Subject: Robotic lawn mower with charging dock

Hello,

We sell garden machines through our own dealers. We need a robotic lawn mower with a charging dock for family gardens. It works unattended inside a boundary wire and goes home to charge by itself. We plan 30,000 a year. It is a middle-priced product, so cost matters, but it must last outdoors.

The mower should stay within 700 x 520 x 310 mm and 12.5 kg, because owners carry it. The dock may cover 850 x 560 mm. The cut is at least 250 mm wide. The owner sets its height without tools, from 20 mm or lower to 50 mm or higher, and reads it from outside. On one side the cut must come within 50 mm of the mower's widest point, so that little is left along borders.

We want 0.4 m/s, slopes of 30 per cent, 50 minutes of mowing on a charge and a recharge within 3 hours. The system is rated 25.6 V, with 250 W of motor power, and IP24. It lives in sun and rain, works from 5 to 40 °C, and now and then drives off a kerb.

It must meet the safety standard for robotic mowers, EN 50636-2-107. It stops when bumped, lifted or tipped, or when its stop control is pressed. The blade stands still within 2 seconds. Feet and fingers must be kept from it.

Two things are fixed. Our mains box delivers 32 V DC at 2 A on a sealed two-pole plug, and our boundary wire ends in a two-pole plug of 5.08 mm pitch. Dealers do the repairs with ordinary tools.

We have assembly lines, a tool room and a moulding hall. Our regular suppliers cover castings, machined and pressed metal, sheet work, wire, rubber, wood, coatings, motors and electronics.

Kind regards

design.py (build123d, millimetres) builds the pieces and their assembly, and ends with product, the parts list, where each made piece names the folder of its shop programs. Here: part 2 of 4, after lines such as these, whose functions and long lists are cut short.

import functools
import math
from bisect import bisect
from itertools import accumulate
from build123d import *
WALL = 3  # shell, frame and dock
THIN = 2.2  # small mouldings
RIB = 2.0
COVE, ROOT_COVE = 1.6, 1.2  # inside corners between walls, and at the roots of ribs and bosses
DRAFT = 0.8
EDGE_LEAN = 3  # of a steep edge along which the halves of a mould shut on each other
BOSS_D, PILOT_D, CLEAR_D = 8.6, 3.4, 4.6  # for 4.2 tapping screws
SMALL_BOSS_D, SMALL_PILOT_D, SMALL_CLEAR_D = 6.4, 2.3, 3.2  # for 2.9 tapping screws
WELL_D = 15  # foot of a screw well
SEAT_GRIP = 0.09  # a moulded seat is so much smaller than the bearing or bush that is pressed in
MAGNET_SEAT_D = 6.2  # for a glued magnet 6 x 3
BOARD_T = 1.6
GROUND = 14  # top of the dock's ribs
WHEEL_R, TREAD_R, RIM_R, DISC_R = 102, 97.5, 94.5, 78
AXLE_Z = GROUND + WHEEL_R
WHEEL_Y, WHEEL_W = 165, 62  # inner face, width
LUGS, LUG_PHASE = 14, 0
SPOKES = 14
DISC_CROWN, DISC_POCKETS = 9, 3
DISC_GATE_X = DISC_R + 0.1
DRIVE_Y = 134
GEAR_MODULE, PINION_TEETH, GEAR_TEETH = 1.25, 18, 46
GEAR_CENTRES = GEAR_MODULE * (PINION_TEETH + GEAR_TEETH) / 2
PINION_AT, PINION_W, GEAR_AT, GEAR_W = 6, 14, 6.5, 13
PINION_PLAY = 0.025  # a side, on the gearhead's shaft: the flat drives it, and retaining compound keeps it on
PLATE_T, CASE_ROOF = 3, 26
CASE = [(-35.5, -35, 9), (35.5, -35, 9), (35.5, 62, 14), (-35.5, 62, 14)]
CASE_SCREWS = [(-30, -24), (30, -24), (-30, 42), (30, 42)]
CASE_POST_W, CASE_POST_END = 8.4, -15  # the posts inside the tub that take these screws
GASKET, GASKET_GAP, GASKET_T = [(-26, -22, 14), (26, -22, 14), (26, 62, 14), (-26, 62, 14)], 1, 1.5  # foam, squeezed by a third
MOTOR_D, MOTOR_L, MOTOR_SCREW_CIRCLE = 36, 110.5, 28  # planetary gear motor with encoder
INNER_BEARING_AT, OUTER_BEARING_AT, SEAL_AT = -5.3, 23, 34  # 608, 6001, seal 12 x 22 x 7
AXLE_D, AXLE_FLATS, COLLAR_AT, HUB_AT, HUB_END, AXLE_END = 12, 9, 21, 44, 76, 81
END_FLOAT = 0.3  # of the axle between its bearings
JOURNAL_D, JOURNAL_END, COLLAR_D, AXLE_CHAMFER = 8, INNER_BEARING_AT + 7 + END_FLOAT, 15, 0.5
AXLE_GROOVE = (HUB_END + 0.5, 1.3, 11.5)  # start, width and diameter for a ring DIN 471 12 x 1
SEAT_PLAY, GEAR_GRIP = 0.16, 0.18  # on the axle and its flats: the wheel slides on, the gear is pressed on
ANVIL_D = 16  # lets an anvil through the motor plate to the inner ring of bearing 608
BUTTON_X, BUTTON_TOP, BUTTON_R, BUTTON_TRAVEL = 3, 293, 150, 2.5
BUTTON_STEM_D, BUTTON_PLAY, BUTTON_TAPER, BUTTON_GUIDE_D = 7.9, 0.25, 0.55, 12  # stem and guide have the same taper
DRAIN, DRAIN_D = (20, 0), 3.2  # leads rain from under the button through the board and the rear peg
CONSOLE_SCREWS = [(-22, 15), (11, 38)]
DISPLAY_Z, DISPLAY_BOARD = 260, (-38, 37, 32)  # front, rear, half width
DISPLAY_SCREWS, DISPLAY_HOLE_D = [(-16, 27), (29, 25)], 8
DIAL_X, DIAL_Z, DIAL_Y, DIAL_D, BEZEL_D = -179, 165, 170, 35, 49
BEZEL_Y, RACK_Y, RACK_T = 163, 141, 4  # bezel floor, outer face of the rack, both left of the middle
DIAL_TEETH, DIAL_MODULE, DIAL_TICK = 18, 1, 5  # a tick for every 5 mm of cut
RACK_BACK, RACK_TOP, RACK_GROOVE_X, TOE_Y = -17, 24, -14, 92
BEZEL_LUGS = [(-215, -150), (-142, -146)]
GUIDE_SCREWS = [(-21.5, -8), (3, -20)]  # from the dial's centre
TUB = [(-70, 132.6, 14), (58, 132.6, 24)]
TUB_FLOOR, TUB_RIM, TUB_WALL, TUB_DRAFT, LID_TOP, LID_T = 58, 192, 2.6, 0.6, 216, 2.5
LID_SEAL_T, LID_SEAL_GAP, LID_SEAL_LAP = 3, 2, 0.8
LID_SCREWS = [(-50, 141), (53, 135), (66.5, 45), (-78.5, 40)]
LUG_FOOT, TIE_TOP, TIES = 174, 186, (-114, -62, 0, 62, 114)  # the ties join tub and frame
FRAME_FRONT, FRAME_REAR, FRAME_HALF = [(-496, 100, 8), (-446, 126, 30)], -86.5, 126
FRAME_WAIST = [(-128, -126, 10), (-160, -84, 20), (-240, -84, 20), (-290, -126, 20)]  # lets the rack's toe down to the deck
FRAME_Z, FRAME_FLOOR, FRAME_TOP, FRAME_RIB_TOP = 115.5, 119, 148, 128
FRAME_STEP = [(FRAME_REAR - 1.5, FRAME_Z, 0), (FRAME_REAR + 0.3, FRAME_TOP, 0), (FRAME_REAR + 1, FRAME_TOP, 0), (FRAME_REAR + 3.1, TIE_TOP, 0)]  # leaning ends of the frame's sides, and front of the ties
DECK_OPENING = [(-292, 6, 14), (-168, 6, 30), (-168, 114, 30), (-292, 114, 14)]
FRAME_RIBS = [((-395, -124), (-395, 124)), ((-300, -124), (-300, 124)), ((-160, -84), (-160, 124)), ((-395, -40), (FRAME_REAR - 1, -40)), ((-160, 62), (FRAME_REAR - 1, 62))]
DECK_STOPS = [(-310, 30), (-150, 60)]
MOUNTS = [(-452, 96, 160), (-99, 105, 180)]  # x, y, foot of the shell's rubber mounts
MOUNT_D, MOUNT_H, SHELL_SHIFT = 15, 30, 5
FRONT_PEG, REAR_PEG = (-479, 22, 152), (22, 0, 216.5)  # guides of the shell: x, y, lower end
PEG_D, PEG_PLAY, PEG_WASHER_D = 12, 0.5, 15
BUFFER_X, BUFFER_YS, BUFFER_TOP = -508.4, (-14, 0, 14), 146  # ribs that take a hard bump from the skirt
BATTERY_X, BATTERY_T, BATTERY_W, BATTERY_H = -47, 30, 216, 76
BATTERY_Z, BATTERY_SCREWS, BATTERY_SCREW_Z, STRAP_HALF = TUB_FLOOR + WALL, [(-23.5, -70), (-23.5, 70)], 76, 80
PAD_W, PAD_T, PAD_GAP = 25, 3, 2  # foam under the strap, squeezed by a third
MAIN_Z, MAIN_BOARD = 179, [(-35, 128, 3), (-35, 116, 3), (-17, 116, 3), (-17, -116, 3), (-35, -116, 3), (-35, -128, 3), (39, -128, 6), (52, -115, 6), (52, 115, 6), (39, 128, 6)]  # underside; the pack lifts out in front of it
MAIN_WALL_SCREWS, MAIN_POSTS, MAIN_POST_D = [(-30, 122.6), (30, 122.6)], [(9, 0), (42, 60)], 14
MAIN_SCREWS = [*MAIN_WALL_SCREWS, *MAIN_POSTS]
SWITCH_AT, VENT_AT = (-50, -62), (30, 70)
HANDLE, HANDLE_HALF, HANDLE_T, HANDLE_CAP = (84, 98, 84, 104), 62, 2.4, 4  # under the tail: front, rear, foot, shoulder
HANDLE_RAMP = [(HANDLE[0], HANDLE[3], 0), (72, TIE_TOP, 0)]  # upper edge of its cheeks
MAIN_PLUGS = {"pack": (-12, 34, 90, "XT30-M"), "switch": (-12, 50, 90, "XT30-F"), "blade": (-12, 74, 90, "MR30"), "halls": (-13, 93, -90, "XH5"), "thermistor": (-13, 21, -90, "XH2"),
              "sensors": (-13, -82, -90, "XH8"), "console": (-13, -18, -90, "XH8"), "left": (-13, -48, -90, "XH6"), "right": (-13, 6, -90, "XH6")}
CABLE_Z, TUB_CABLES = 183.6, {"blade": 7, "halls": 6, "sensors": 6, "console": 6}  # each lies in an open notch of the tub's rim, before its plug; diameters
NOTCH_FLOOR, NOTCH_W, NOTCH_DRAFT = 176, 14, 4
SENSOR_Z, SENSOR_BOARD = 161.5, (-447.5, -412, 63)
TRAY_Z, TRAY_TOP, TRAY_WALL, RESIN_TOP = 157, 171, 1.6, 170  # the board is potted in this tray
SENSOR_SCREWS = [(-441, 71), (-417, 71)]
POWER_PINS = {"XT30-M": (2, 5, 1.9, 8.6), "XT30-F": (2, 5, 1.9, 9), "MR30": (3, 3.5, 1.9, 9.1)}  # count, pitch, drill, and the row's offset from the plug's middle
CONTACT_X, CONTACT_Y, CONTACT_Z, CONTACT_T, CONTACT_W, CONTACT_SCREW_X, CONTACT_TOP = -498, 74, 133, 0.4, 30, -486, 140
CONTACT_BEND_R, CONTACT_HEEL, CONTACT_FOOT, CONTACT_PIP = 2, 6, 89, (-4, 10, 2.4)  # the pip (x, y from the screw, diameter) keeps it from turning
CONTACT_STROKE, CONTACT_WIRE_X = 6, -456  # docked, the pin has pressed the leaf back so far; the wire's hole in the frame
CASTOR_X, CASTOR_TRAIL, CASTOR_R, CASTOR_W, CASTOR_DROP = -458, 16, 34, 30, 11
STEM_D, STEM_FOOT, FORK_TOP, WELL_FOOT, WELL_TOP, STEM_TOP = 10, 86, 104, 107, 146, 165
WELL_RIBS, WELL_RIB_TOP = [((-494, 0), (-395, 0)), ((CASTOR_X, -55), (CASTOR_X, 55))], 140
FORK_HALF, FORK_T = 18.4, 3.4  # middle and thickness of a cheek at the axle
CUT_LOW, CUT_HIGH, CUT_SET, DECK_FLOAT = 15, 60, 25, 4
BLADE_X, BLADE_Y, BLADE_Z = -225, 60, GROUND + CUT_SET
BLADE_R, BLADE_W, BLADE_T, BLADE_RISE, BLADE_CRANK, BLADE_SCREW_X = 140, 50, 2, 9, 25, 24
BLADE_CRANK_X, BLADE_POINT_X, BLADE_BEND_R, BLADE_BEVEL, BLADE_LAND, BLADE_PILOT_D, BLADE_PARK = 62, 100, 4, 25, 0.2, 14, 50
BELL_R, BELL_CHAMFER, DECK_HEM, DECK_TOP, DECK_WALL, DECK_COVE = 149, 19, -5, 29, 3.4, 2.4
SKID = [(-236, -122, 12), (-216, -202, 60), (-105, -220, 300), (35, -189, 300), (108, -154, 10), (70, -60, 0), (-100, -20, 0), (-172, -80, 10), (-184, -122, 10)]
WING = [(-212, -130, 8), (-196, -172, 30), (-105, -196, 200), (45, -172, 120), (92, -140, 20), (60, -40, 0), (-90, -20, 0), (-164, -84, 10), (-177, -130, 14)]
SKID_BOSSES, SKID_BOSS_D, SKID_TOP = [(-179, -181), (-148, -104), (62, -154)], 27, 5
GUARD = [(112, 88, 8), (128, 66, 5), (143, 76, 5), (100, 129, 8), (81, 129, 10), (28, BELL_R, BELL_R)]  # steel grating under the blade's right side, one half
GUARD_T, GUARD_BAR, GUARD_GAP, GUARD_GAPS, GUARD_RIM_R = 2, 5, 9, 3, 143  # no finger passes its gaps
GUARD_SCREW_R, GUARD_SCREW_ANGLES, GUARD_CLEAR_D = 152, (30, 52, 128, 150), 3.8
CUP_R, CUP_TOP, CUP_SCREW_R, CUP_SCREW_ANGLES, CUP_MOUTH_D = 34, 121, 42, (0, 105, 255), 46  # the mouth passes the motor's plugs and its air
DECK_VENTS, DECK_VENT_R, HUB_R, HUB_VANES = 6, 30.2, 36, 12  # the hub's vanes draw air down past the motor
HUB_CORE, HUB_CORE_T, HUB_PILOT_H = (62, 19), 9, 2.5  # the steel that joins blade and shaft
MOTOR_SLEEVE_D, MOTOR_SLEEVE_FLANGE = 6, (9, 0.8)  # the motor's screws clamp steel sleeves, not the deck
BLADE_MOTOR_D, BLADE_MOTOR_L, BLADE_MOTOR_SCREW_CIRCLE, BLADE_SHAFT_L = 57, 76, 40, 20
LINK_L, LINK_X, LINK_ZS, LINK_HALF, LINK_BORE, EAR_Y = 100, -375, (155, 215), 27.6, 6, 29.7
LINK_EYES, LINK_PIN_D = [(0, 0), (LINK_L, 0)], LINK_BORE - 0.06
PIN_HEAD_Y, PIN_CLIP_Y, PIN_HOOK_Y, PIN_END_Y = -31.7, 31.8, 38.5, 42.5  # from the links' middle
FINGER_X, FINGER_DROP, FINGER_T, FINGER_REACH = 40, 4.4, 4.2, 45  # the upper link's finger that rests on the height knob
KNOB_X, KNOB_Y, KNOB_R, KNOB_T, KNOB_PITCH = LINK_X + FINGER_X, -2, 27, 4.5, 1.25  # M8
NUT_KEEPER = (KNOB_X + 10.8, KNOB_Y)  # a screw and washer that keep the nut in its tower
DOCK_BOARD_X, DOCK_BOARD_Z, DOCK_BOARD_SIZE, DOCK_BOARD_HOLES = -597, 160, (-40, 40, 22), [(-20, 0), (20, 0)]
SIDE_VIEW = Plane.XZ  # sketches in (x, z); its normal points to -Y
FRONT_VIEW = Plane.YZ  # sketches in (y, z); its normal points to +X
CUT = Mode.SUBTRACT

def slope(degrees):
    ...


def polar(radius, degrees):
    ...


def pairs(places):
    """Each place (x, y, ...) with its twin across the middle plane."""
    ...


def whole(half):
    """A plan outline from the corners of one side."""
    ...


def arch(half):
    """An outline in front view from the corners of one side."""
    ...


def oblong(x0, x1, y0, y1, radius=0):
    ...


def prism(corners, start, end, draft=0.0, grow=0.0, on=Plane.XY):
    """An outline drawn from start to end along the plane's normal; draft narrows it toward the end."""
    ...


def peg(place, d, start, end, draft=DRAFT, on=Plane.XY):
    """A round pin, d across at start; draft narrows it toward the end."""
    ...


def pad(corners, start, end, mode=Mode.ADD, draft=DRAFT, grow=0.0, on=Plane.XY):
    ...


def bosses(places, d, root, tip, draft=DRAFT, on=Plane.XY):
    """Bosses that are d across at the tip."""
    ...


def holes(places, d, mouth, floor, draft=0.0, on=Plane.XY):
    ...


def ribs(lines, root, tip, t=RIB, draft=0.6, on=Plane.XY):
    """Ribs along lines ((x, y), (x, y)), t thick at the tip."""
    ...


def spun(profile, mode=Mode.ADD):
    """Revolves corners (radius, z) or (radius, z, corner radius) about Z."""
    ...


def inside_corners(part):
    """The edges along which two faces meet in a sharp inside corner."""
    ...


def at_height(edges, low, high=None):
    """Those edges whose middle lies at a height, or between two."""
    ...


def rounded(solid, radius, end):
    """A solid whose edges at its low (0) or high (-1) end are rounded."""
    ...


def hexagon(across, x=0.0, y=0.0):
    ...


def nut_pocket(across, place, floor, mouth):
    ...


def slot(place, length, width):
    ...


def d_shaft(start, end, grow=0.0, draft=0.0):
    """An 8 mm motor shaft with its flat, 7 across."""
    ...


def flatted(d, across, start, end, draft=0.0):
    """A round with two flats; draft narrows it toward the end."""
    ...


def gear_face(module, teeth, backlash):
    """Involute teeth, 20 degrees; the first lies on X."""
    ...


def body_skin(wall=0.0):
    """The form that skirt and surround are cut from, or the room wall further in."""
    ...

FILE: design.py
# ================================================================ Wheels; Z runs outward from the inner face
HUB_START, HUB_STOP = DRIVE_Y + HUB_AT - WHEEL_Y, DRIVE_Y + HUB_END - WHEEL_Y
DISC_SEAT = WHEEL_W - 9


def make_wheel():
    web, t, bend, spokes = WHEEL_W / 2, 3.4, 2, []
    with BuildPart() as wheel:
        spun([(7, web), (DISC_R - 8, web, bend + t), (DISC_R - 6, DISC_SEAT + 3 - t, bend), (RIM_R - t - 0.6, DISC_SEAT + 3 - t, bend), (RIM_R - t + 0.4, 0), (RIM_R, 0), (RIM_R - 0.6, DISC_SEAT + 3),
              (DISC_R - 6 - t, DISC_SEAT + 3, bend + t), (DISC_R - 8 - t, web + t, bend), (7, web + t)])
        bosses([(0, 0)], 17.6, web, HUB_START)
        bosses([(0, 0)], 17.6, web, HUB_STOP)
        for k in range(SPOKES):
            spoke = [(8 if k % 2 else 30, HUB_START + 3), (40, 4), (RIM_R - 2, 4), (RIM_R - 2, DISC_SEAT), (DISC_R - 7, DISC_SEAT), (DISC_R - 10, web + 2), (8 if k % 2 else 29, web + 1)]
            spokes.append(Rot(0, 0, 360 * k / SPOKES) * (prism([(*corner, 0) for corner in spoke], -3, 3, on=SIDE_VIEW) & prism(oblong(0, 99, -0.9, 0.9), 4, DISC_SEAT, -0.6)))
        add(spokes)
        fillet(inside_corners(wheel.part), ROOT_COVE)
        add(flatted(AXLE_D + SEAT_PLAY, AXLE_FLATS + SEAT_PLAY, 0, WHEEL_W), mode=CUT)  # parallel, so that it bears over the whole hub
    return wheel.part


def make_tyre():
    middle = WHEEL_W / 2
    with BuildPart() as tyre:
        spun([(RIM_R, 0), (TREAD_R - 0.6, 0), (TREAD_R, middle), (TREAD_R - 0.6, WHEEL_W - 4, 3), (TREAD_R - 6, WHEEL_W - 1, 4), (DISC_R + 0.4, WHEEL_W), (DISC_R + 0.3, DISC_SEAT + 5.2), (DISC_R + 0.9, DISC_SEAT + 4.2), (DISC_R + 0.9, DISC_SEAT + 3), (RIM_R - 0.6, DISC_SEAT + 3)])
        bar = [(TREAD_R - 2.5, -8, 0), (WHEEL_R + 0.1, -4.2, 1), (WHEEL_R + 0.1, 4.2, 1), (TREAD_R - 2.5, 8, 0)]
        with PolarLocations(0, LUGS, LUG_PHASE):
            add(prism(bar, middle, WHEEL_W - 1.5, 0.6))
            add(prism(bar, middle, WHEEL_W - 1.5, 0.6).moved(Pos(-4.2, 0)) & prism(oblong(0, 200, -20, 20), DISC_SEAT + 3.5, WHEEL_W))  # the outer bars run out into the sidewall
        with PolarLocations(0, LUGS, LUG_PHASE + 180 / LUGS):
            add(prism(bar, middle, 1, 0.6))
    return tyre.part


def make_wheel_disc():
    edge, top = WHEEL_W + 0.5, WHEEL_W + DISC_CROWN
    ball = (DISC_R**2 + (top - edge) ** 2) / (2 * (top - edge))
    height = lambda r, sink=0.0: top - sink - ball + math.sqrt(ball**2 - r**2)
    with BuildPart() as disc:
        with BuildSketch(Plane.XZ):
            with BuildLine():
                ThreePointArc((0, top), (40, height(40)), (DISC_R - 0.3, edge))
                Polyline((DISC_R - 0.3, edge), (DISC_R, DISC_SEAT + 5.2), (DISC_R + 0.8, DISC_SEAT + 4), (DISC_R + 0.8, DISC_SEAT + 3), (DISC_R - THIN, DISC_SEAT + 3), (DISC_R - THIN - 0.3, height(DISC_R - THIN - 0.3, THIN)))
                ThreePointArc((DISC_R - THIN - 0.3, height(DISC_R - THIN - 0.3, THIN)), (40, height(40, THIN)), (0, top - THIN))
                Line((0, top - THIN), (0, top))
            make_face()
        revolve(axis=Axis.Z)
        fillet(inside_corners(disc.part).sort_by(Axis.Z)[-1], ROOT_COVE)
        pad(oblong(DISC_GATE_X, DISC_R + 2, -15, 15), DISC_SEAT + 3, DISC_SEAT + 6, CUT, -DRAFT)  # a flat on the bead keeps the gate off the tyre
        for r in (19, 52):  # rings
            spun([(r - 0.6, height(r) - 0.4), (r + 0.6, height(r) - 0.4), (r + 1.2, top + 1), (r - 1.2, top + 1)], CUT)
        with PolarLocations(0, DISC_POCKETS, -12):  # shallow pockets
            add(Pos(63, 0, height(63) - 0.9) * Rot(0, math.degrees(63 / ball), 0) * prism([(-5, -11, 2), (5, -14, 2), (5, 14, 2), (-5, 11, 2)], 0, 3, -30), mode=CUT)
    return disc.part


# ================================================================ Drive units; Z runs outward along the axle, Y points up
MOTOR_AT = (0, GEAR_CENTRES)
MOTOR_SCREWS = [(x, GEAR_CENTRES + y) for x, y in (polar(MOTOR_SCREW_CIRCLE / 2, 45 + 90 * k) for k in range(4))]
BEARING_BOSS_D = 27.6
DRIVE_HOLES = [(MOTOR_AT, MOTOR_D + 2), ((0, 0), BEARING_BOSS_D + 2.4)]  # through gasket and tub


def make_motor_plate():
    seat = (22 - SEAT_GRIP) / 2
    with BuildPart() as plate:
        pad(CASE, 0, PLATE_T)
        pad(CASE, PLATE_T, PLATE_T + 1.5, draft=3, grow=-WALL - 0.15)  # spigot for the gear case
        pad(CASE, PLATE_T, PLATE_T + 2, CUT, -3, -WALL - 1.6)
        add([prism(oblong(x - 5, x + 5, y - 9, y + 9), PLATE_T, PLATE_T + 2, -3) for x, y in CASE_SCREWS], mode=CUT)  # room for the case's posts
        bosses([(0, 0)], BEARING_BOSS_D, 0, INNER_BEARING_AT - 3)
        fillet(at_height(inside_corners(plate.part), 0), ROOT_COVE)
        bosses(CASE_SCREWS, 7.6, 0, -GASKET_GAP)  # they set the gasket's squeeze
        holes([(0, 0)], ANVIL_D, INNER_BEARING_AT, INNER_BEARING_AT - 3, -DRAFT)
        spun([(0, INNER_BEARING_AT - 0.8), (9, INNER_BEARING_AT - 0.8), (9, INNER_BEARING_AT), (seat, INNER_BEARING_AT), (seat, PLATE_T - 0.7), (11.7, PLATE_T), (0, PLATE_T)], CUT)  # seat of bearing 608
        holes([MOTOR_AT], 22.1, -1, 6)  # pilot of the gearhead
        holes(MOTOR_SCREWS, 3.4, -1, 6)
        holes(CASE_SCREWS, CLEAR_D, -1, 6)
    return plate.part


def make_gear_case():
    roof, hub_end, seat = OUTER_BEARING_AT, SEAL_AT + 7, (28 - SEAT_GRIP) / 2
    with BuildPart() as case:
        pad(CASE, PLATE_T, CASE_ROOF)
        fillet(case.edges().group_by(Axis.Z)[-1], 1.2)
        add(prism(CASE, PLATE_T, roof, DRAFT, -WALL).cut(*[peg(place, BOSS_D, PLATE_T - 1, roof + 1, -DRAFT) for place in CASE_SCREWS]), mode=CUT)
        holes(CASE_SCREWS, CLEAR_D, CASE_ROOF, PLATE_T, -0.5)
        spun([(0, roof), (17, roof), (16.8, SEAL_AT - 0.5, 2), (14, SEAL_AT + 1, COVE), (13.8, hub_end, 0.8), (0, hub_end)])
        fillet(inside_corners(case.part).filter_by(lambda edge: edge.bounding_box().max.Z > roof - 1), ROOT_COVE)
        spun([(0, roof), (14.6, roof), (seat, roof + 0.6), (seat, roof + 8), (10, roof + 8), (10, SEAL_AT), (11, SEAL_AT), (11, hub_end - 0.5), (11.5, hub_end), (0, hub_end)], CUT)  # seats of bearing 6001 and the seal
    return case.part


def make_drive_gasket():
    with BuildPart() as gasket:
        pad(GASKET, 0, GASKET_T, draft=0)
        for place, d in DRIVE_HOLES:
            holes([place], d, 0, GASKET_T)
    return gasket.part


def make_pinion():
    with BuildPart() as pinion:
        extrude(gear_face(GEAR_MODULE, PINION_TEETH, 0.1), PINION_W, dir=(0, 0, 1))
        add(d_shaft(0, PINION_W, PINION_PLAY), mode=CUT)
    return pinion.part


def make_gear():
    middle, root = GEAR_AT + GEAR_W / 2, GEAR_MODULE * (GEAR_TEETH / 2 - 1.25)
    hub_start = JOURNAL_END + END_FLOAT
    with BuildPart() as gear:
        extrude(Plane.XY.offset(GEAR_AT) * gear_face(GEAR_MODULE, GEAR_TEETH, 0.2), GEAR_W, dir=(0, 0, 1))
        for way in (-1, 1):
            holes([(0, 0)], 2 * root - 5, middle + way * GEAR_W / 2, middle + way * 1.5, 3)
        bosses([(0, 0)], 16.6, middle, hub_start)
        bosses([(0, 0)], 16.6, middle, COLLAR_AT)
        waist = (hub_start + COLLAR_AT) / 2
        add([flatted(AXLE_D - GEAR_GRIP, AXLE_FLATS - GEAR_GRIP, waist, mouth, -0.55) for mouth in (0, COLLAR_AT + 1)], mode=CUT)  # tight up to both its mouths
    return gear.part


def grooved(d, grooves):
    """The corners of a shank with grooves (start, width, diameter)."""
    return [corner for z, width, floor in grooves for corner in ((d / 2, z), (floor / 2, z), (floor / 2, z + width), (d / 2, z + width))]


def make_axle():
    r, journal, start, c = AXLE_D / 2, JOURNAL_D / 2, INNER_BEARING_AT, AXLE_CHAMFER
    with BuildPart() as axle:
        spun([(0, start), (journal - c, start), (journal, start + c), (journal, JOURNAL_END), (r - c, JOURNAL_END), (r, JOURNAL_END + c), (r, COLLAR_AT), (COLLAR_D / 2, COLLAR_AT), (COLLAR_D / 2, OUTER_BEARING_AT), (r, OUTER_BEARING_AT),
              *grooved(AXLE_D, [AXLE_GROOVE]), (r, AXLE_END - 2 * c), (r - 2 * c, AXLE_END), (0, AXLE_END)])
        for side in (-1, 1):  # flats for gear and wheel
            pad(oblong(side * AXLE_FLATS / 2, side * 9, -9, 9), JOURNAL_END, COLLAR_AT, CUT, 0)
            pad(oblong(side * AXLE_FLATS / 2, side * 9, -9, 9), HUB_AT, AXLE_END, CUT, 0)
    return axle.part


# ================================================================ Chassis
def link_tilt(cut):
    """The links' angle in degrees at a cutting height; they lie level in the middle of the range."""
    return math.degrees(math.asin((cut - (CUT_LOW + CUT_HIGH) / 2) / LINK_L))


def knob_height(cut):
    """Top of the knob's flange at a cutting height."""
    return LINK_ZS[1] + polar(FINGER_X, link_tilt(cut))[1] - polar(FINGER_DROP, link_tilt(cut))[0] - FINGER_T / 2


KNOB_NUT_Z = knob_height(CUT_LOW) - KNOB_T - 4 - 9.2  # the nut that is captive in the tower, under flange and thin nut
DECK_STOP_Z = GROUND + CUT_HIGH + DECK_FLOAT + DECK_TOP
CONTACT_SCREWS, CONTACT_SEAT = pairs([(CONTACT_SCREW_X, CONTACT_Y)]), CONTACT_FOOT + CONTACT_T


def drive_plane(side):
    return Plane((0, side * DRIVE_Y, AXLE_Z), (-side, 0, 0), (0, side, 0))


def tub(floor, grow, radius):
    return rounded(prism(whole(TUB), TUB_RIM, floor, TUB_DRAFT, grow), radius, 0)


def tub_room():
    """The tub's inside, with the posts for the drives' screws standing in it."""
    r, top = CASE_POST_W / 2, AXLE_Z + CASE_SCREWS[-1][1] + CASE_POST_W / 2
    standing = [prism(oblong(x - r, x + r, side * (DRIVE_Y + CASE_POST_END), side * DRIVE_Y), top, TUB_FLOOR, -0.6) for x, _ in CASE_SCREWS[:2] for side in (-1, 1)]
    return tub(BATTERY_Z, -TUB_WALL, 2.5).cut(*standing)


def notch(y, grow=0.0):
    """A cable's notch in the tub's front wall, in front view."""
    half = NOTCH_W / 2 + grow
    foot = half - (TUB_RIM - NOTCH_FLOOR) * slope(NOTCH_DRAFT)
    return [(y - foot, NOTCH_FLOOR - grow, 2), (y + foot, NOTCH_FLOOR - grow, 2), (y + half, TUB_RIM, 0), (y - half, TUB_RIM, 0)]


def lug_ties(places, reach):
    """Lines from the lid's screws straight in to the tub's wall."""
    (front, half, _), (rear, _, radius) = TUB
    lines = []
    for x, y in places:
        way = (Vector(min(max(x, front + radius / 1.2), rear - radius), min(max(y, radius - half), half - radius)) - Vector(x, y)).normalized()
        lines.append(((x, y), tuple(Vector(x, y) + way * reach)[:2]))
    return lines


def guide_slot(place, width):
    """The room in which a peg of the shell, or its washer, shifts; toward the tail the buffers stop the shell first."""
    return slot((place[0] + PEG_PLAY / 2, place[1]), width + 2 * SHELL_SHIFT + 0.2 + PEG_PLAY, width + PEG_PLAY)


def frame_plan():
    rear = FRAME_REAR + 1.4
    return [*FRAME_FRONT, (rear, FRAME_HALF, 0), (rear, -FRAME_HALF, 0), *FRAME_WAIST, *[(x, -y, r) for x, y, r in FRAME_FRONT[::-1]]]


def frame_floor():
    """The floor of the front frame, with the posts and towers that stand on it."""
    with BuildPart() as floor:
        pad(oblong(-520, FRAME_REAR, -FRAME_HALF - 9, FRAME_HALF + 9), FRAME_Z, FRAME_FLOOR, draft=0)
        bosses(pairs(SENSOR_SCREWS), SMALL_BOSS_D, FRAME_FLOOR, TRAY_Z)
        for x, y, z in pairs(MOUNTS):  # pedestals of the rubber mounts
            bosses([(x, y)], MOUNT_D + 2, FRAME_FLOOR, z)
        for place in pairs([FRONT_PEG]):  # guides of the shell
            pad(guide_slot(place, PEG_WASHER_D), place[2] + PEG_PLAY + 3.5, FRAME_FLOOR, draft=-0.6, grow=2.2)
        # The castor's well
        bosses([(CASTOR_X, 0)], 18, FRAME_Z, WELL_TOP)
        bosses([(CASTOR_X, 0)], 18, FRAME_Z, WELL_FOOT)
        ribs(WELL_RIBS, FRAME_FLOOR, WELL_RIB_TOP)
        # Towers of the deck's links and of the height knob
        for side in (-1, 1):
            y = BLADE_Y + side * EAR_Y
            tower = [(LINK_X - 20, FRAME_Z, 0), (LINK_X + 16, FRAME_Z, 0), (LINK_X + 7, LINK_ZS[1] + 7, 6), (LINK_X - 7, LINK_ZS[1] + 7, 6)]
            add(prism(tower, -130, 0, on=SIDE_VIEW) & prism(oblong(LINK_X - 30, LINK_X + 30, y - 1.2, y + 1.2), LINK_ZS[1] + 7, FRAME_FLOOR, -0.6))
            ribs([((LINK_X, y), (LINK_X, y + side * 14))], FRAME_FLOOR, LINK_ZS[0] - 9)
        ribs([((LINK_X - 9, BLADE_Y - EAR_Y), (LINK_X - 9, BLADE_Y + EAR_Y))], FRAME_FLOOR, LINK_ZS[1] - 30, 1.8)
        bosses([(KNOB_X, KNOB_Y)], 25, FRAME_FLOOR, KNOB_NUT_Z)
        bosses([(KNOB_X, KNOB_Y)], 20, KNOB_NUT_Z, KNOB_NUT_Z + 7)
        bosses([NUT_KEEPER], SMALL_BOSS_D, FRAME_FLOOR, KNOB_NUT_Z + 7)
        # The contacts' feet hang low, which makes their leaves long
        (pip_x, pip_y, pip_d), edge = CONTACT_PIP, FRAME_FRONT[0][0] - 9
        for x, y in CONTACT_SCREWS:
            ribs([((x, y - pip_y), (x, y + pip_y)), *[((edge, y + side * pip_y), (x + CONTACT_HEEL, y + side * pip_y)) for side in (-1, 1)]], FRAME_Z, CONTACT_SEAT, pip_d + 0.2)
        bosses(CONTACT_SCREWS, SMALL_BOSS_D, FRAME_Z, CONTACT_SEAT)
        fillet(inside_corners(floor.part), ROOT_COVE)
        add(prism(frame_plan(), FRAME_Z, CONTACT_FOOT - 2, 0.6, -0.4) + prism(frame_plan(), FRAME_Z, 250, grow=-0.4), mode=Mode.INTERSECT)
        bosses([(x + pip_x, y + pip_y) for x, y in CONTACT_SCREWS], pip_d, CONTACT_SEAT, CONTACT_SEAT - 1.5)
        holes(CONTACT_SCREWS, SMALL_PILOT_D, CONTACT_SEAT, CONTACT_SEAT + 10)
        holes(pairs(SENSOR_SCREWS), SMALL_PILOT_D, TRAY_Z, TRAY_Z - 10)
        add([peg(place, 4.5, place[2], place[2] - WALL, 0) for place in pairs(MOUNTS)], mode=CUT)
        add([prism(guide_slot(place, PEG_D), place[2] + PEG_PLAY, place[2] + PEG_PLAY + 4, -DRAFT) for place in pairs([FRONT_PEG])], mode=CUT)
        holes([(LINK_X, z) for z in LINK_ZS], LINK_BORE, -BLADE_Y - 33, -BLADE_Y + 33, on=SIDE_VIEW)
        holes([NUT_KEEPER], SMALL_PILOT_D, KNOB_NUT_Z + 7, KNOB_NUT_Z - 2.2)
        holes([(KNOB_X, KNOB_Y)], 8.6, KNOB_NUT_Z - WALL, KNOB_NUT_Z)
        nut_pocket(12.9, (KNOB_X, KNOB_Y), KNOB_NUT_Z, KNOB_NUT_Z + 7)
    return floor.part


def front_frame():
    with BuildPart() as frame:
        pad(frame_plan(), FRAME_Z, FRAME_TOP, draft=0.6)
        pad(frame_plan(), FRAME_TOP, FRAME_FLOOR, CUT, 0.6, -WALL)
        fillet(inside_corners(frame.part), COVE)
        ribs(FRAME_RIBS, FRAME_FLOOR, FRAME_RIB_TOP)
        ribs([((BUFFER_X, y), (FRAME_FRONT[0][0] + 1, y)) for y in BUFFER_YS], FRAME_Z, BUFFER_TOP, 2.4)
        pad(DECK_OPENING, FRAME_RIB_TOP, FRAME_Z, draft=-DRAFT, grow=2.2)
        ribs([((x, y - 10), (x, y + 10)) for x, y in DECK_STOPS], FRAME_Z, DECK_STOP_Z, 2.4)
        fillet(inside_corners(frame.part), ROOT_COVE)
        add(frame_floor())
        pad([*FRAME_STEP[:2], (0, FRAME_TOP, 0), (0, FRAME_Z, 0)], -200, 200, CUT, 0, on=SIDE_VIEW)
        pad(DECK_OPENING, FRAME_Z, FRAME_RIB_TOP + 1, CUT, -DRAFT)
        cores = [peg(place, SMALL_BOSS_D - 3.4, TRAY_Z - 12, FRAME_Z, -DRAFT) for place in pairs(SENSOR_SCREWS)]
        cores += [rounded(peg(place, MOUNT_D - 3, place[2] - WALL, FRAME_Z, -DRAFT), ROOT_COVE, -1) for place in pairs(MOUNTS)]
        cores += [prism(guide_slot(place, PEG_WASHER_D), place[2] + PEG_PLAY, FRAME_Z, -0.6) for place in pairs([FRONT_PEG])]  # a washer under each guide keeps the shell down
        cores.append(rounded(peg((KNOB_X, KNOB_Y), 18.6, KNOB_NUT_Z - WALL, FRAME_Z, -1.5), COVE, -1))
        for x, y in CONTACT_SCREWS:
            cores.append(prism(oblong(CONTACT_X - 2, x - 4, y - CONTACT_W / 2 - 0.3, y + CONTACT_W / 2 + 0.3), FRAME_FLOOR, FRAME_TOP + 1, -DRAFT))
            cores += [peg((x, y), 3, CONTACT_SEAT + 10, FRAME_FLOOR, -DRAFT), peg((CONTACT_WIRE_X, y), 8, FRAME_Z, FRAME_FLOOR, -DRAFT)]
        add(cores, mode=CUT)
        holes([(CASTOR_X, 0)], STEM_D + 2 - SEAT_GRIP, WELL_FOOT, WELL_TOP)  # seats of two flanged bushes
    return frame.part

def make_chassis():
    rear = FRAME_REAR
    with BuildPart() as chassis:
        add(tub(TUB_FLOOR, 0, 5))
        bosses(pairs(LID_SCREWS), BOSS_D, TUB_RIM, LUG_FOOT, 0.6)
        ribs(lug_ties(pairs(LID_SCREWS), 10), TIE_TOP, LUG_FOOT, 2.6)
        ribs([((rear, y), (TUB[0][0] + 2, y)) for y in TIES], TIE_TOP, FRAME_Z, 2.8)
        pad([(rear - 1.7, FRAME_Z, 0), (rear + 0.6, FRAME_Z, 0), (rear + 1.4, TIE_TOP, 0), (rear - 1, TIE_TOP, 0)], 0.4 - FRAME_HALF, FRAME_HALF - 0.4, draft=0, on=SIDE_VIEW)  # back of the front frame
        # The carrying handle
        front, back, foot, shoulder = HANDLE
        cheek = [(TUB[1][0] - 2, foot, 0), (back - 1, foot, 0), (back - 1, shoulder, 0), *HANDLE_RAMP, (TUB[1][0] - 2, TIE_TOP, 0)]
        for y in (-HANDLE_HALF, HANDLE_HALF):
            add(prism(cheek, -130, 130, on=SIDE_VIEW) & prism(oblong(0, 130, y - HANDLE_T / 2, y + HANDLE_T / 2), foot, TIE_TOP, -0.6))
        add(tub_room(), mode=CUT)
        # The main board's posts
        bosses(pairs(MAIN_POSTS), MAIN_POST_D, BATTERY_Z, MAIN_Z - 11, 0.6)
        bosses(pairs(MAIN_POSTS), SMALL_BOSS_D, MAIN_Z - 11, MAIN_Z)
        holes(pairs(MAIN_POSTS), MAIN_POST_D - 3.6, MAIN_Z - 13.5, TUB_FLOOR, -0.6)
        # The pack's bay
        fence, end = PACK_BACK + 0.2, BATTERY_W / 2 + 0.5
        ribs([((-67, y), (PACK_FRONT, y)) for y in (-90, 0, 90)], BATTERY_Z, BATTERY_Z + 12)
        pad([(-67, -end - RIB, 0), (fence + RIB, -end - RIB, 4), (fence + RIB, end + RIB, 4), (-67, end + RIB, 0), (-67, end, 0), (fence, end, 2), (fence, -end, 2), (-67, -end, 0)], BATTERY_Z + 12, BATTERY_Z, draft=-0.6)
        fillet(inside_corners(chassis.part), ROOT_COVE)
        bosses(BATTERY_SCREWS, BOSS_D, BATTERY_Z, BATTERY_SCREW_Z)
        holes(BATTERY_SCREWS, PILOT_D, BATTERY_SCREW_Z, BATTERY_Z, 0.5)
        pad([(rear - 3, FRAME_TOP, 0), *FRAME_STEP[2:], (rear - 3, TIE_TOP, 0)], -FRAME_HALF, FRAME_HALF, CUT, 0, on=SIDE_VIEW)
        bar = oblong(front, back, -HANDLE_HALF - 3, HANDLE_HALF + 3, 4)
        add([prism(bar, shoulder, foot, 0.6), rounded(prism(bar, shoulder, shoulder + HANDLE_CAP, 3), 3, -1)])
        add(rounded(prism(oblong(front, back, -HANDLE_HALF - 3, HANDLE_HALF + 3, 5), foot, shoulder, 0.6, -WALL), COVE, -1), mode=CUT)
        holes(pairs(LID_SCREWS), PILOT_D, TUB_RIM, LUG_FOOT + 2.5, 0.5)
        add([prism(notch(MAIN_PLUGS[name][1]), TUB[0][0] - 1, TUB[0][0] + 5, on=FRONT_VIEW) for name in TUB_CABLES], mode=CUT)
        bosses(pairs(MAIN_WALL_SCREWS), SMALL_BOSS_D, AXLE_Z + CASE_SCREWS[-1][1] + 3, MAIN_Z)
        holes(pairs(MAIN_SCREWS), SMALL_PILOT_D, MAIN_Z, MAIN_Z - 9.5)
        low, high = CASE_SCREWS[0][1], CASE_SCREWS[-1][1]
        add(Part([prism(CASE, -4, -GASKET_GAP, on=drive_plane(side)) for side in (-1, 1)]) - tub(BATTERY_Z, -TUB_WALL, 2.5))  # pads for the drive units
        for side in (-1, 1):
            cores = [peg(place, d, 0, -7, 0, drive_plane(side)) for place, d in DRIVE_HOLES]
            cores += [peg(place, PILOT_D, -GASKET_GAP, CASE_POST_END + 2, 0.5, drive_plane(side)) for place in CASE_SCREWS]  # blind, so that no water follows the screws
            for x, _ in CASE_SCREWS[:2]:  # the posts are cored out between the screws, and from below
                cores.append(drive_plane(side) * rounded(prism(oblong(x - 2, x + 2, low + 5, high - 5, 1.6), 0, CASE_POST_END + 2, 0.6), ROOT_COVE, 0))
                cores.append(prism(oblong(x - 2.4, x + 2.4, side * (DRIVE_Y + CASE_POST_END + 1.8), side * (DRIVE_Y - 7.5), 1), TUB_FLOOR - 1, AXLE_Z + low - 5, 0.6))
            add(cores, mode=CUT)
        add(front_frame())
    return chassis.part


def make_lid():
    lip, flange = TUB_RIM - 3, TUB_RIM + 5
    with BuildPart() as lid:
        pad(whole(TUB), flange, LID_TOP, draft=1, grow=-3.6)
        fillet(lid.edges().group_by(Axis.Z)[-1], 2)
        pad(whole(TUB), lip, flange, grow=3.5)
        fillet(inside_corners(lid.part), COVE)
        bosses(pairs(LID_SCREWS), BOSS_D + 1, TUB_RIM, TUB_RIM + 3)
        ribs(lug_ties(pairs(LID_SCREWS), 6.5), TUB_RIM, TUB_RIM + 3, BOSS_D)
        pad(whole(TUB), lip, TUB_RIM + LID_SEAL_GAP, CUT, 1, 1.3)  # groove for the seal
        pad(whole(TUB), TUB_RIM + LID_SEAL_GAP, lip, draft=1, grow=-3.8)
        pad(whole(TUB), lip, LID_TOP - LID_T, CUT, 1, -6)
        fillet(at_height(inside_corners(lid.part), TUB_RIM + LID_SEAL_GAP), 1)
        holes(pairs(LID_SCREWS), CLEAR_D, lip, flange)
        ribs([((x, -126.5), (x, 126.5)) for x in (-10, 16)], LID_TOP - 1, LID_TOP - 8, 1.6)
        x, y = REAR_PEG[0], (PEG_D + PEG_PLAY) / 2 + 1.4
        ribs([((x - 12, side * y), (x + 12, side * y)) for side in (-1, 1)], LID_TOP, LID_TOP + 7, 2.6)  # guides of the shell's rear peg, open so that water runs off
        fillet(at_height(inside_corners(lid.part), flange + 1, LID_TOP), ROOT_COVE)
        holes([SWITCH_AT], 23, LID_TOP - LID_T, LID_TOP)  # for a round rocker switch
        holes([VENT_AT], 10, LID_TOP - LID_T, LID_TOP)
    return lid.part


def make_lid_seal():
    """Closed-cell foam, drawn free; the tub's rim presses it in by a third."""
    with BuildPart() as seal:
        pad(whole(TUB), 0, LID_SEAL_T, draft=0, grow=LID_SEAL_LAP)
        pad(whole(TUB), 0, LID_SEAL_T, CUT, 0, -TUB_WALL - LID_SEAL_LAP)
    return seal.part


PACK_FRONT, PACK_BACK, PACK_TOP = BATTERY_X - BATTERY_T / 2 - 0.3, BATTERY_X + BATTERY_T / 2 + 0.3, BATTERY_Z + BATTERY_H
STRAP_UNDERSIDE = [(PACK_FRONT - 0.15, PACK_TOP - 7, 0), (PACK_FRONT, PACK_TOP + PAD_GAP, 0), (PACK_BACK, PACK_TOP + PAD_GAP, 0), (PACK_BACK + 1.1, BATTERY_SCREW_Z, 0), (BATTERY_SCREWS[0][0] + 5, BATTERY_SCREW_Z, 0)]


def make_battery_strap():
    (lip_x, lip, _), (front, top, _), (back, _, _), (heel, foot, _), (toe, _, _) = STRAP_UNDERSIDE
    section = [*STRAP_UNDERSIDE, (toe, foot + THIN, 0), (heel + THIN, foot + THIN, 0.5), (back + THIN, top + THIN, 2), (front - THIN, top + THIN, 2), (lip_x - THIN, lip, 0)]
    with BuildPart() as strap:
        pad(section, -STRAP_HALF - 1, STRAP_HALF + 1, draft=0, on=SIDE_VIEW)
        pad(oblong(front - 9, toe + 9, -STRAP_HALF, STRAP_HALF), foot, top + 9, Mode.INTERSECT, EDGE_LEAN)
        ribs([((front, y), (back, y)) for y in (-60, 0, 60)], top + 1, top + 5, 1.6)
        holes(BATTERY_SCREWS, CLEAR_D, foot, foot + THIN)
    return strap.part


def make_contact():
    """Its origin is the screw's hole, under the foot."""
    leaf, top, t = CONTACT_X - CONTACT_SCREW_X, CONTACT_TOP - CONTACT_FOOT, CONTACT_T
    with BuildPart() as contact:
        pad([(CONTACT_HEEL, 0, 0), (CONTACT_HEEL, t, 0), (leaf + t, t, CONTACT_BEND_R), (leaf + t, top, 0), (leaf, top, 0), (leaf, 0, CONTACT_BEND_R + t)], -CONTACT_W / 2, CONTACT_W / 2, draft=0, on=SIDE_VIEW)
        holes([(0, 0)], SMALL_CLEAR_D, 0, t)
        holes([CONTACT_PIP], CONTACT_PIP[2] + 0.1, 0, t)
    return contact.part


def board(corners, screws, d=SMALL_CLEAR_D):
    pad(corners, 0, BOARD_T, draft=0)
    holes(screws, d, 0, BOARD_T)


def board_outline(sizes):
    front, rear, half = sizes
    return oblong(front, rear, -half, half, 3)


def make_main_board():
    with BuildPart() as main:
        board(MAIN_BOARD, pairs(MAIN_SCREWS))
        for x, y, _, kind in (MAIN_PLUGS[name] for name in ("pack", "switch", "blade")):
            count, pitch, drill, offset = POWER_PINS[kind]
            with Locations((x + offset, y)), GridLocations(0, pitch, 1, count):
                Cylinder(drill / 2, 3 * BOARD_T, mode=CUT)
    return main.part


def make_sensor_board():
    with BuildPart() as sensors:
        pad(board_outline(SENSOR_BOARD), 0, BOARD_T, draft=0)
    return sensors.part


def make_sensor_tray():
    plan, (front, rear, half) = board_outline(SENSOR_BOARD), SENSOR_BOARD
    with BuildPart() as tray:
        pad(plan, TRAY_Z, TRAY_TOP, draft=0.6, grow=TRAY_WALL + 0.4)
        pad(oblong(front + 1, rear, -SENSOR_SCREWS[0][1] - 5, SENSOR_SCREWS[0][1] + 5, 4), TRAY_Z, TRAY_Z + 2)  # lugs
        pad(plan, SENSOR_Z, TRAY_TOP, CUT, -0.6, 0.1)
        pad(plan, TRAY_Z + 2, SENSOR_Z, CUT, -DRAFT, -1.2)  # the board lies on the ledge
        holes(pairs(SENSOR_SCREWS), SMALL_CLEAR_D, TRAY_Z, TRAY_Z + 2)
    return tray.part


def make_display_board():
    with BuildPart() as display:
        board(board_outline(DISPLAY_BOARD), pairs(DISPLAY_SCREWS))
        holes([*pairs(CONSOLE_SCREWS[:1]), DRAIN], DISPLAY_HOLE_D, 0, BOARD_T)
        holes([(BUTTON_X, 0)], BUTTON_GUIDE_D + 1, 0, BOARD_T)
    return display.part


def make_dock_board():
    with BuildPart() as signal:
        board(board_outline(DOCK_BOARD_SIZE), DOCK_BOARD_HOLES)
    return signal.part


# ================================================================ Castor, about its stem
CASTOR_Z = GROUND + CASTOR_R
CASTOR_CLIP_Z = WELL_TOP + 1 + CASTOR_DROP
CHEEK_Y = FORK_HALF + FORK_T / 2 + 0.1  # where the axle's head and clip bear
STEM_SHANK, STEM_GROOVES = STEM_D - 0.15, [(CASTOR_CLIP_Z, 1.1, 8)]  # start, width and diameter for a clip DIN 6799 8
CASTOR_AXLE_D, CASTOR_AXLE_GROOVES = 7.9, [(2 * CHEEK_Y, 1, 7)]  # for a clip DIN 6799 7


def make_castor_fork():
    top, low = STEM_FOOT + 3, CASTOR_Z - 9
    cheek = [(-12, top, 0), (-11, STEM_FOOT - 6, 10), (CASTOR_TRAIL - 6.5, low, 9), (CASTOR_TRAIL + 9, low, 8), (CASTOR_TRAIL + 10.5, top, 0)]
    with BuildPart() as fork:
        for side in (-1, 1):
            y = side * FORK_HALF
            add(prism(cheek, -40, 40, on=SIDE_VIEW) & prism(oblong(-30, 50, y - FORK_T / 2, y + FORK_T / 2), low, top, -0.6, -9 * slope(0.6)))
        add(prism(cheek, -FORK_HALF, FORK_HALF, on=SIDE_VIEW) & prism(oblong(-30, 50, -30, 30), STEM_FOOT, top))
        bosses([(0, 0)], 17, top, FORK_TOP)
        for angle in (0, 90, 270):  # gussets
            add(Rot(0, 0, angle) * (prism([(6, top, 0), (24 if angle == 0 else 19, top, 0), (6, FORK_TOP, 0)], -3, 3, on=SIDE_VIEW) & prism(oblong(0, 30, -1.2, 1.2), top, FORK_TOP, 0.6)))
        holes([(0, 0)], STEM_D - 0.08, STEM_FOOT, FORK_TOP)  # for the knurled stem
        holes([(0, 0)], STEM_D - 0.08, STEM_FOOT + 10, FORK_TOP, -0.6)
        holes([(CASTOR_TRAIL, CASTOR_Z)], 8.2, -30, 30, on=SIDE_VIEW)
    return fork.part


def make_castor_stem():
    r, shank, collar = STEM_D / 2, STEM_SHANK / 2, WELL_FOOT - 1
    with BuildPart() as stem:
        spun([(0, STEM_FOOT), (r - 1, STEM_FOOT), (r, STEM_FOOT + 1), (r, FORK_TOP), (7.5, FORK_TOP, 0.4), (7.5, collar, 0.4), (shank, collar), *grooved(STEM_SHANK, STEM_GROOVES), (shank, STEM_TOP - 0.5), (shank - 0.5, STEM_TOP), (0, STEM_TOP)])
        holes([(0, 0)], MAGNET_SEAT_D, STEM_TOP, STEM_TOP - 3)  # seat of the magnet that signals a lift
    return stem.part


def make_castor_wheel():
    half, hub, seat = CASTOR_W / 2, CASTOR_W / 2 + 1, (22 - SEAT_GRIP) / 2
    side = [(9.3, 0), (9.6, hub - 7), (seat, hub - 7), (seat + 6.5 * slope(0.55), hub - 0.5), (11.5, hub), (13.6, hub), (13.9, 1.5, 1), (CASTOR_R - 3.4, 1.5, 1), (CASTOR_R - 3.2, half), (CASTOR_R - 0.7, half, 2), (CASTOR_R, 0)]  # seat of bearing 608
    with BuildPart() as wheel:
        spun([*side, *[(r, -z, *rest) for r, z, *rest in side[-2:0:-1]]])
    return wheel.part


def clevis_pin(d, head_d, end, grooves):
    """A headed pin from z = 0 to end."""
    r = d / 2
    spun([(0, -0.4 * d), (head_d / 2, -0.4 * d, 0.5), (head_d / 2, 0, 0.3), (r, 0), *grooved(d, grooves), (r, end - 0.6), (r - 0.6, end), (0, end)])


def make_castor_axle():
    with BuildPart() as axle:
        clevis_pin(CASTOR_AXLE_D, 13, 2 * CHEEK_Y + 3.5, CASTOR_AXLE_GROOVES)
    return axle.part


# ================================================================ Cutting deck
LINK_REACH, LINK_RISE = polar(LINK_L, link_tilt(CUT_SET))
EAR_X, EAR_ZS = LINK_X + LINK_REACH - BLADE_X, [z + LINK_RISE - BLADE_Z for z in LINK_ZS]
CUP_TOE_X = EAR_X - 11
CUP_SCREWS = [polar(CUP_SCREW_R, angle) for angle in CUP_SCREW_ANGLES]
BLADE_MOTOR_SCREWS = [polar(BLADE_MOTOR_SCREW_CIRCLE / 2, 45 + 90 * k) for k in range(4)]
GUARD_SCREWS = [polar(GUARD_SCREW_R, angle) for angle in GUARD_SCREW_ANGLES]
BLADE_SCREWS = [(-BLADE_SCREW_X, 0), (BLADE_SCREW_X, 0)]
BLADE_HOLES = [((0, 0), BLADE_PILOT_D + 0.2), *[(place, 6.5) for place in BLADE_SCREWS]]
LINK_PIN_GROOVES = [(PIN_CLIP_Y - PIN_HEAD_Y, 0.8, 5), (PIN_HOOK_Y - PIN_HEAD_Y - 0.8, 1.6, 4.8)]  # for a clip DIN 6799 5, and for the spring's hook
HUB_Z = BLADE_RISE + BLADE_T


def bell(grow):
    """The room round the blade; its right edge is bevelled to rise under the skirt."""
    bevel = [(-200, -20, 0), (BELL_R + 10, -20, 0), (BELL_R + 10, DECK_TOP - BELL_CHAMFER - 10, 0), (BELL_R - BELL_CHAMFER, DECK_TOP, 0), (-200, DECK_TOP, 0)]
    return peg((0, 0), 2 * (BELL_R + grow), DECK_HEM, DECK_TOP + 1) & prism(bevel, -200, 200, grow=grow, on=FRONT_VIEW)


def wing(grow):
    """The guard that keeps feet from the blade on the left."""
    return prism(WING, DECK_HEM, DECK_TOP + grow, DRAFT, grow).fuse(*[peg(place, SKID_BOSS_D + 2 * grow, DECK_HEM, DECK_TOP + grow) for place in SKID_BOSSES])


def make_deck():
    roof = DECK_TOP - DECK_WALL
    with BuildPart() as deck:
        add([bell(0), wing(0)])
        add([bell(-DECK_WALL), wing(-DECK_WALL) - peg((0, 0), 2 * BELL_R - 0.4, DECK_HEM, DECK_TOP, -0.6)], mode=CUT)
        fillet(inside_corners(deck.part), DECK_COVE)
        bosses(SKID_BOSSES, BOSS_D, roof + 1, SKID_TOP + 1)
        bosses(CUP_SCREWS, BOSS_D, roof + 1, DECK_TOP - 14)
        ribs([(polar(50, angle), polar(BELL_R - BELL_CHAMFER - 2, angle)) for angle in range(15, 360, 30)], roof + 1, roof - 5, 1.8)
        add([peg(place, BOSS_D, DECK_HEM, DECK_HEM + 14) for place in GUARD_SCREWS])
        fillet(inside_corners(deck.part), ROOT_COVE)
        holes(SKID_BOSSES, PILOT_D, SKID_TOP + 1, roof, 0.5)
        holes(CUP_SCREWS, PILOT_D, DECK_TOP, DECK_TOP - 12, 0.5)
        holes([(0, 0)], 25.1, roof, DECK_TOP)  # pilot of the blade motor
        holes(BLADE_MOTOR_SCREWS, MOTOR_SLEEVE_D, roof, DECK_TOP)
        holes(GUARD_SCREWS, 2.9, DECK_HEM, DECK_HEM + 12, 0.5)
        with PolarLocations(0, DECK_VENTS):
            pad(oblong(DECK_VENT_R - 1.5, DECK_VENT_R + 1.5, -7, 7, 1), roof, DECK_TOP, CUT, 0)
    return deck.part


def make_skid():
    foot = DECK_HEM - 2.6
    cups, hollows = [peg(place, WELL_D, SKID_TOP + 1, foot, -DRAFT) for place in SKID_BOSSES], [peg(place, WELL_D - 2 * THIN, SKID_TOP + 1 - WALL, foot, -DRAFT) for place in SKID_BOSSES]
    with BuildPart() as skid:
        pad(SKID, SKID_TOP, foot, draft=4)
        fillet(skid.edges().group_by(Axis.Z)[0], 2)
        pad(SKID, SKID_TOP, DECK_HEM, CUT, 4, -2.4)
        add(cups)
        fillet(at_height(inside_corners(skid.part), DECK_HEM), ROOT_COVE)
        holes([(0, 0)], 2 * BELL_R + 1.6, DECK_HEM, SKID_TOP, -EDGE_LEAN)
        holes([(0, 0)], 2 * (BELL_R - DECK_WALL), foot, SKID_TOP)
        add([rounded(hollow, 1, -1) for hollow in hollows], mode=CUT)
        holes(SKID_BOSSES, CLEAR_D, 0, SKID_TOP + 1)
    return skid.part


def guard_gaps():
    """They run the way the mower does, on both sides of a tie in the middle."""
    rows = [(y := GUARD[0][1] + GUARD_BAR + k * (GUARD_BAR + GUARD_GAP), y + GUARD_GAP) for k in range(GUARD_GAPS)]
    end = lambda y: round(math.sqrt(GUARD_RIM_R**2 - y**2))
    return [[(side * x, y, 2.5) for x, y in ((GUARD_BAR / 2, near), (end(near), near), (end(far), far), (GUARD_BAR / 2, far))] for near, far in rows for side in (-1, 1)]


def make_guard():
    with BuildPart() as guard:
        pad(arch(GUARD), 0, GUARD_T, draft=0)
        for gap in guard_gaps():
            pad(gap, 0, GUARD_T, CUT, 0)
        holes(GUARD_SCREWS, GUARD_CLEAR_D, 0, GUARD_T)
    return guard.part


def make_motor_cup():
    top = EAR_ZS[1] + 6.5
    ear = [(EAR_X - 8, DECK_TOP, 0), (-10, DECK_TOP, 0), (-11, CUP_TOP - 4, 0), (EAR_X + 4, top, 8), (EAR_X - 6.5, top, 6)]
    with BuildPart() as cup:
        add(peg((0, 0), 2 * CUP_R, DECK_TOP, CUP_TOP))
        fillet(cup.edges().group_by(Axis.Z)[-1], 4)
        add(peg((0, 0), 2 * CUP_SCREW_R + 11, DECK_TOP, DECK_TOP + 3))
        pad(oblong(CUP_TOE_X, 0, -EAR_Y - 6, EAR_Y + 6, 4), DECK_TOP, DECK_TOP + 3)
        for y in (-EAR_Y, EAR_Y):  # ears for the links
            add(prism(ear, -40, 40, on=SIDE_VIEW) & prism(oblong(-70, 0, y - 1.05, y + 1.05), top, DECK_TOP + 1, -0.53))
        corners = inside_corners(cup.part)
        between_ears = at_height(corners, DECK_TOP + 4, CUP_TOP).filter_by(lambda edge: abs((edge @ 0.5).Y) < EAR_Y - 1)
        fillet(at_height(corners, DECK_TOP + 3) + between_ears, ROOT_COVE)
        add(rounded(peg((0, 0), 2 * (CUP_R - 2.4), DECK_TOP, CUP_TOP - LID_T), COVE, -1), mode=CUT)
        holes([(EAR_X, z) for z in EAR_ZS], LINK_BORE, -40, 40, on=SIDE_VIEW)
        holes(CUP_SCREWS, CLEAR_D, DECK_TOP, DECK_TOP + 3)
        holes([(0, 0)], CUP_MOUTH_D, CUP_TOP - LID_T, CUP_TOP, -3)
    return cup.part


def make_link(upper):
    """Z runs along its pins, from the middle toward the left; X points to the deck."""
    with BuildPart() as link:
        for end in (-LINK_HALF, LINK_HALF):
            bosses(LINK_EYES, 11.4, 0, end, 0.6)
            ribs([LINK_EYES], 0, end, 3.2)
        pad(whole([(0, 5, 0), (FINGER_X, 8.5, 100), (LINK_L, 5, 0)]), -1.5, 1.5, draft=0)
        if upper:  # the finger
            finger = oblong(FINGER_X - FINGER_T / 2, FINGER_X + FINGER_T / 2, -FINGER_DROP - FINGER_T / 2, FINGER_DROP + FINGER_T / 2, FINGER_T / 2 - 0.05)
            pad(finger, LINK_HALF + 8, 0, draft=-0.6)
            pad(finger, LINK_HALF + 8, FINGER_REACH, draft=0.6)
        holes(LINK_EYES, LINK_BORE, -LINK_HALF, LINK_HALF)
    return link.part


def make_link_pin():
    with BuildPart() as pin:
        clevis_pin(LINK_PIN_D, 10, PIN_END_Y - PIN_HEAD_Y, LINK_PIN_GROOVES)
    return pin.part


def make_height_knob():
    with BuildPart() as knob:
        spun([(0, -KNOB_T), (KNOB_R - 0.1, -KNOB_T, 0.8), (KNOB_R, 0), (0, 0)])
        bosses([(0, 0)], 18.6, 0, 27)
        ribs([(polar(8, 60 * k), polar(15, 60 * k)) for k in range(6)], 0, 27, 2.4)
        fillet(inside_corners(knob.part), ROOT_COVE)
        holes([(0, 0)], 8.4, 0, -KNOB_T)
        pad(hexagon(13.05), 0, 27, CUT, -0.6)  # takes the head of an M8 bolt
    return knob.part


HUB_CORE_PLAN = slot((0, 0), *HUB_CORE)


def make_hub_core(tapped=True):
    """The hub's screw draws it against the shaft's shoulder, and the blade's screws go into it."""
    with BuildPart() as core:
        pad(HUB_CORE_PLAN, HUB_Z, HUB_Z + HUB_CORE_T, draft=0)
        bosses([(0, 0)], BLADE_PILOT_D, HUB_Z, HUB_Z - HUB_PILOT_H, 0)
        add(d_shaft(0, DECK_TOP, PINION_PLAY), mode=CUT)
        if tapped:
            holes(BLADE_SCREWS, 6, HUB_Z, HUB_Z + HUB_CORE_T)  # M6
    return core.part


def make_blade_hub():
    """Shroud and fan, moulded round the steel core."""
    rim, top = DECK_TOP - DECK_WALL - 1.5, HUB_Z + HUB_CORE_T
    with BuildPart() as hub:
        spun([(0, HUB_Z), (HUB_R - 0.3, HUB_Z, 2), (HUB_R, rim), (HUB_R - 2.4, rim), (HUB_R - 2.7, HUB_Z + 2.4, ROOT_COVE), (0, HUB_Z + 2.4)])
        pad(HUB_CORE_PLAN, top, HUB_Z + 2, draft=-DRAFT, grow=2.6)
        fillet(at_height(inside_corners(hub.part), HUB_Z + 2.4), 1)
        turns = [360 * (k + 0.5) / HUB_VANES for k in range(HUB_VANES)]
        ribs([(polar(26.5, angle), polar(HUB_R - 2, angle)) for angle in turns], HUB_Z + 2, rim - 0.5, 1.6)
        pad(HUB_CORE_PLAN, HUB_Z, rim, CUT, 0)
    return hub.part


def make_blade():
    crank_end = BLADE_CRANK_X + BLADE_RISE / slope(BLADE_CRANK)
    half = [(BLADE_R + 1, 0, 0), (crank_end, 0, BLADE_BEND_R + BLADE_T), (BLADE_CRANK_X, BLADE_RISE, BLADE_BEND_R)]
    shift = BLADE_T * slope(BLADE_CRANK / 2)
    half_top = [(BLADE_CRANK_X + shift, HUB_Z, BLADE_BEND_R + BLADE_T), (crank_end + shift, BLADE_T, BLADE_BEND_R), (BLADE_R + 1, BLADE_T, 0)]
    twin = lambda corners: [(-x, z, r) for x, z, r in corners[::-1]]
    with BuildPart() as blade:
        pad([*half, *twin(half), *twin(half_top), *half_top], -BLADE_W / 2, BLADE_W / 2, draft=0, on=SIDE_VIEW)
        pad(whole([(-BLADE_R, 0, 0), (-BLADE_POINT_X, BLADE_W / 2, 0), (BLADE_POINT_X, BLADE_W / 2, 0), (BLADE_R, 0, 0)]), 0, HUB_Z, Mode.INTERSECT, 0)
        for a, b in blade_edges():  # cutting edges, for both ways of turning
            across = Plane(a, Vector(a.Y - b.Y, b.X - a.X), b - a)
            pad([(0, BLADE_LAND, 0), (BLADE_T / slope(BLADE_BEVEL), BLADE_LAND + BLADE_T, 0), (-1, BLADE_LAND + BLADE_T, 0), (-1, BLADE_LAND, 0)], 0, (b - a).length, CUT, 0, on=across)
        for place, d in BLADE_HOLES:
            holes([place], d, 0, HUB_Z)
    return blade.part


def blade_edges():
    """Each runs with the metal on its left, and on past the blade at both ends."""
    corners = [Vector(BLADE_POINT_X, -BLADE_W / 2), Vector(BLADE_R, 0), Vector(BLADE_POINT_X, BLADE_W / 2)]
    return [((a - (b - a) / 4) * end, (b + (b - a) / 4) * end) for a, b in zip(corners, corners[1:]) for end in (-1, 1)]


# ================================================================ Height dial, about its axis; Z points to the left, Y up
DIAL_PLANE = Plane((DIAL_X, 0, DIAL_Z), (1, 0, 0), (0, -1, 0))
DIAL_PITCH_R = DIAL_MODULE * DIAL_TEETH / 2
RACK_IN = RACK_Y - RACK_T
GUIDE_FACE, GUIDE_TOP = RACK_IN - 0.3, RACK_TOP - 3 - (CUT_SET - CUT_LOW)
DIAL_END = RACK_IN - 0.2


def make_bezel():
    back, tube_end = BEZEL_Y - THIN, RACK_Y + 0.3
    with BuildPart() as bezel:
        add(peg((0, 0), BEZEL_D, back, 185) & DIAL_PLANE.to_local_coords(body_skin()))
        add(rounded(peg((0, 0), BEZEL_D - 7, BEZEL_Y, 185, -4), 1, 0), mode=CUT)
        bosses([(0, 0)], 12.6, back, tube_end)
        ribs([((2 - BEZEL_D / 2, -0.2), (BEZEL_D / 2 - 2, -0.2))], back, tube_end, 2, 0.56)  # root of the bar that carries the lugs
        fillet(inside_corners(bezel.part), 1)
        bosses(GUIDE_SCREWS, SMALL_BOSS_D, back, GUIDE_FACE, 0.6)
        ribs([((BEZEL_LUGS[0][0] - DIAL_X - 6, -0.2), (BEZEL_LUGS[1][0] - DIAL_X + 6, -0.2)), ((RACK_BACK + 1, -16), (RACK_BACK + 6, -16))], back, tube_end, 2.2, 0.56)
        for x, y in BEZEL_LUGS:
            x, r = x - DIAL_X, CLEAR_D / 2
            pad([(x - r - 0.2, GUIDE_FACE, 0), (x + r + 0.2, GUIDE_FACE, 0), (x + r, r - y, 2.2), (x - r, r - y, 2.2)], -5, 5, CUT, 0, on=SIDE_VIEW)
        holes(GUIDE_SCREWS, SMALL_PILOT_D + 0.1, GUIDE_FACE, back - 4, 0.55)
        holes([(0, 0)], 7.95, tube_end, BEZEL_Y, -0.56)
        pad(oblong(DIAL_D / 2 + 0.7, BEZEL_D / 2 - 4, -0.6, 0.6), BEZEL_Y - 0.4, BEZEL_Y + 1, CUT, 0)  # index mark
    return bezel.part
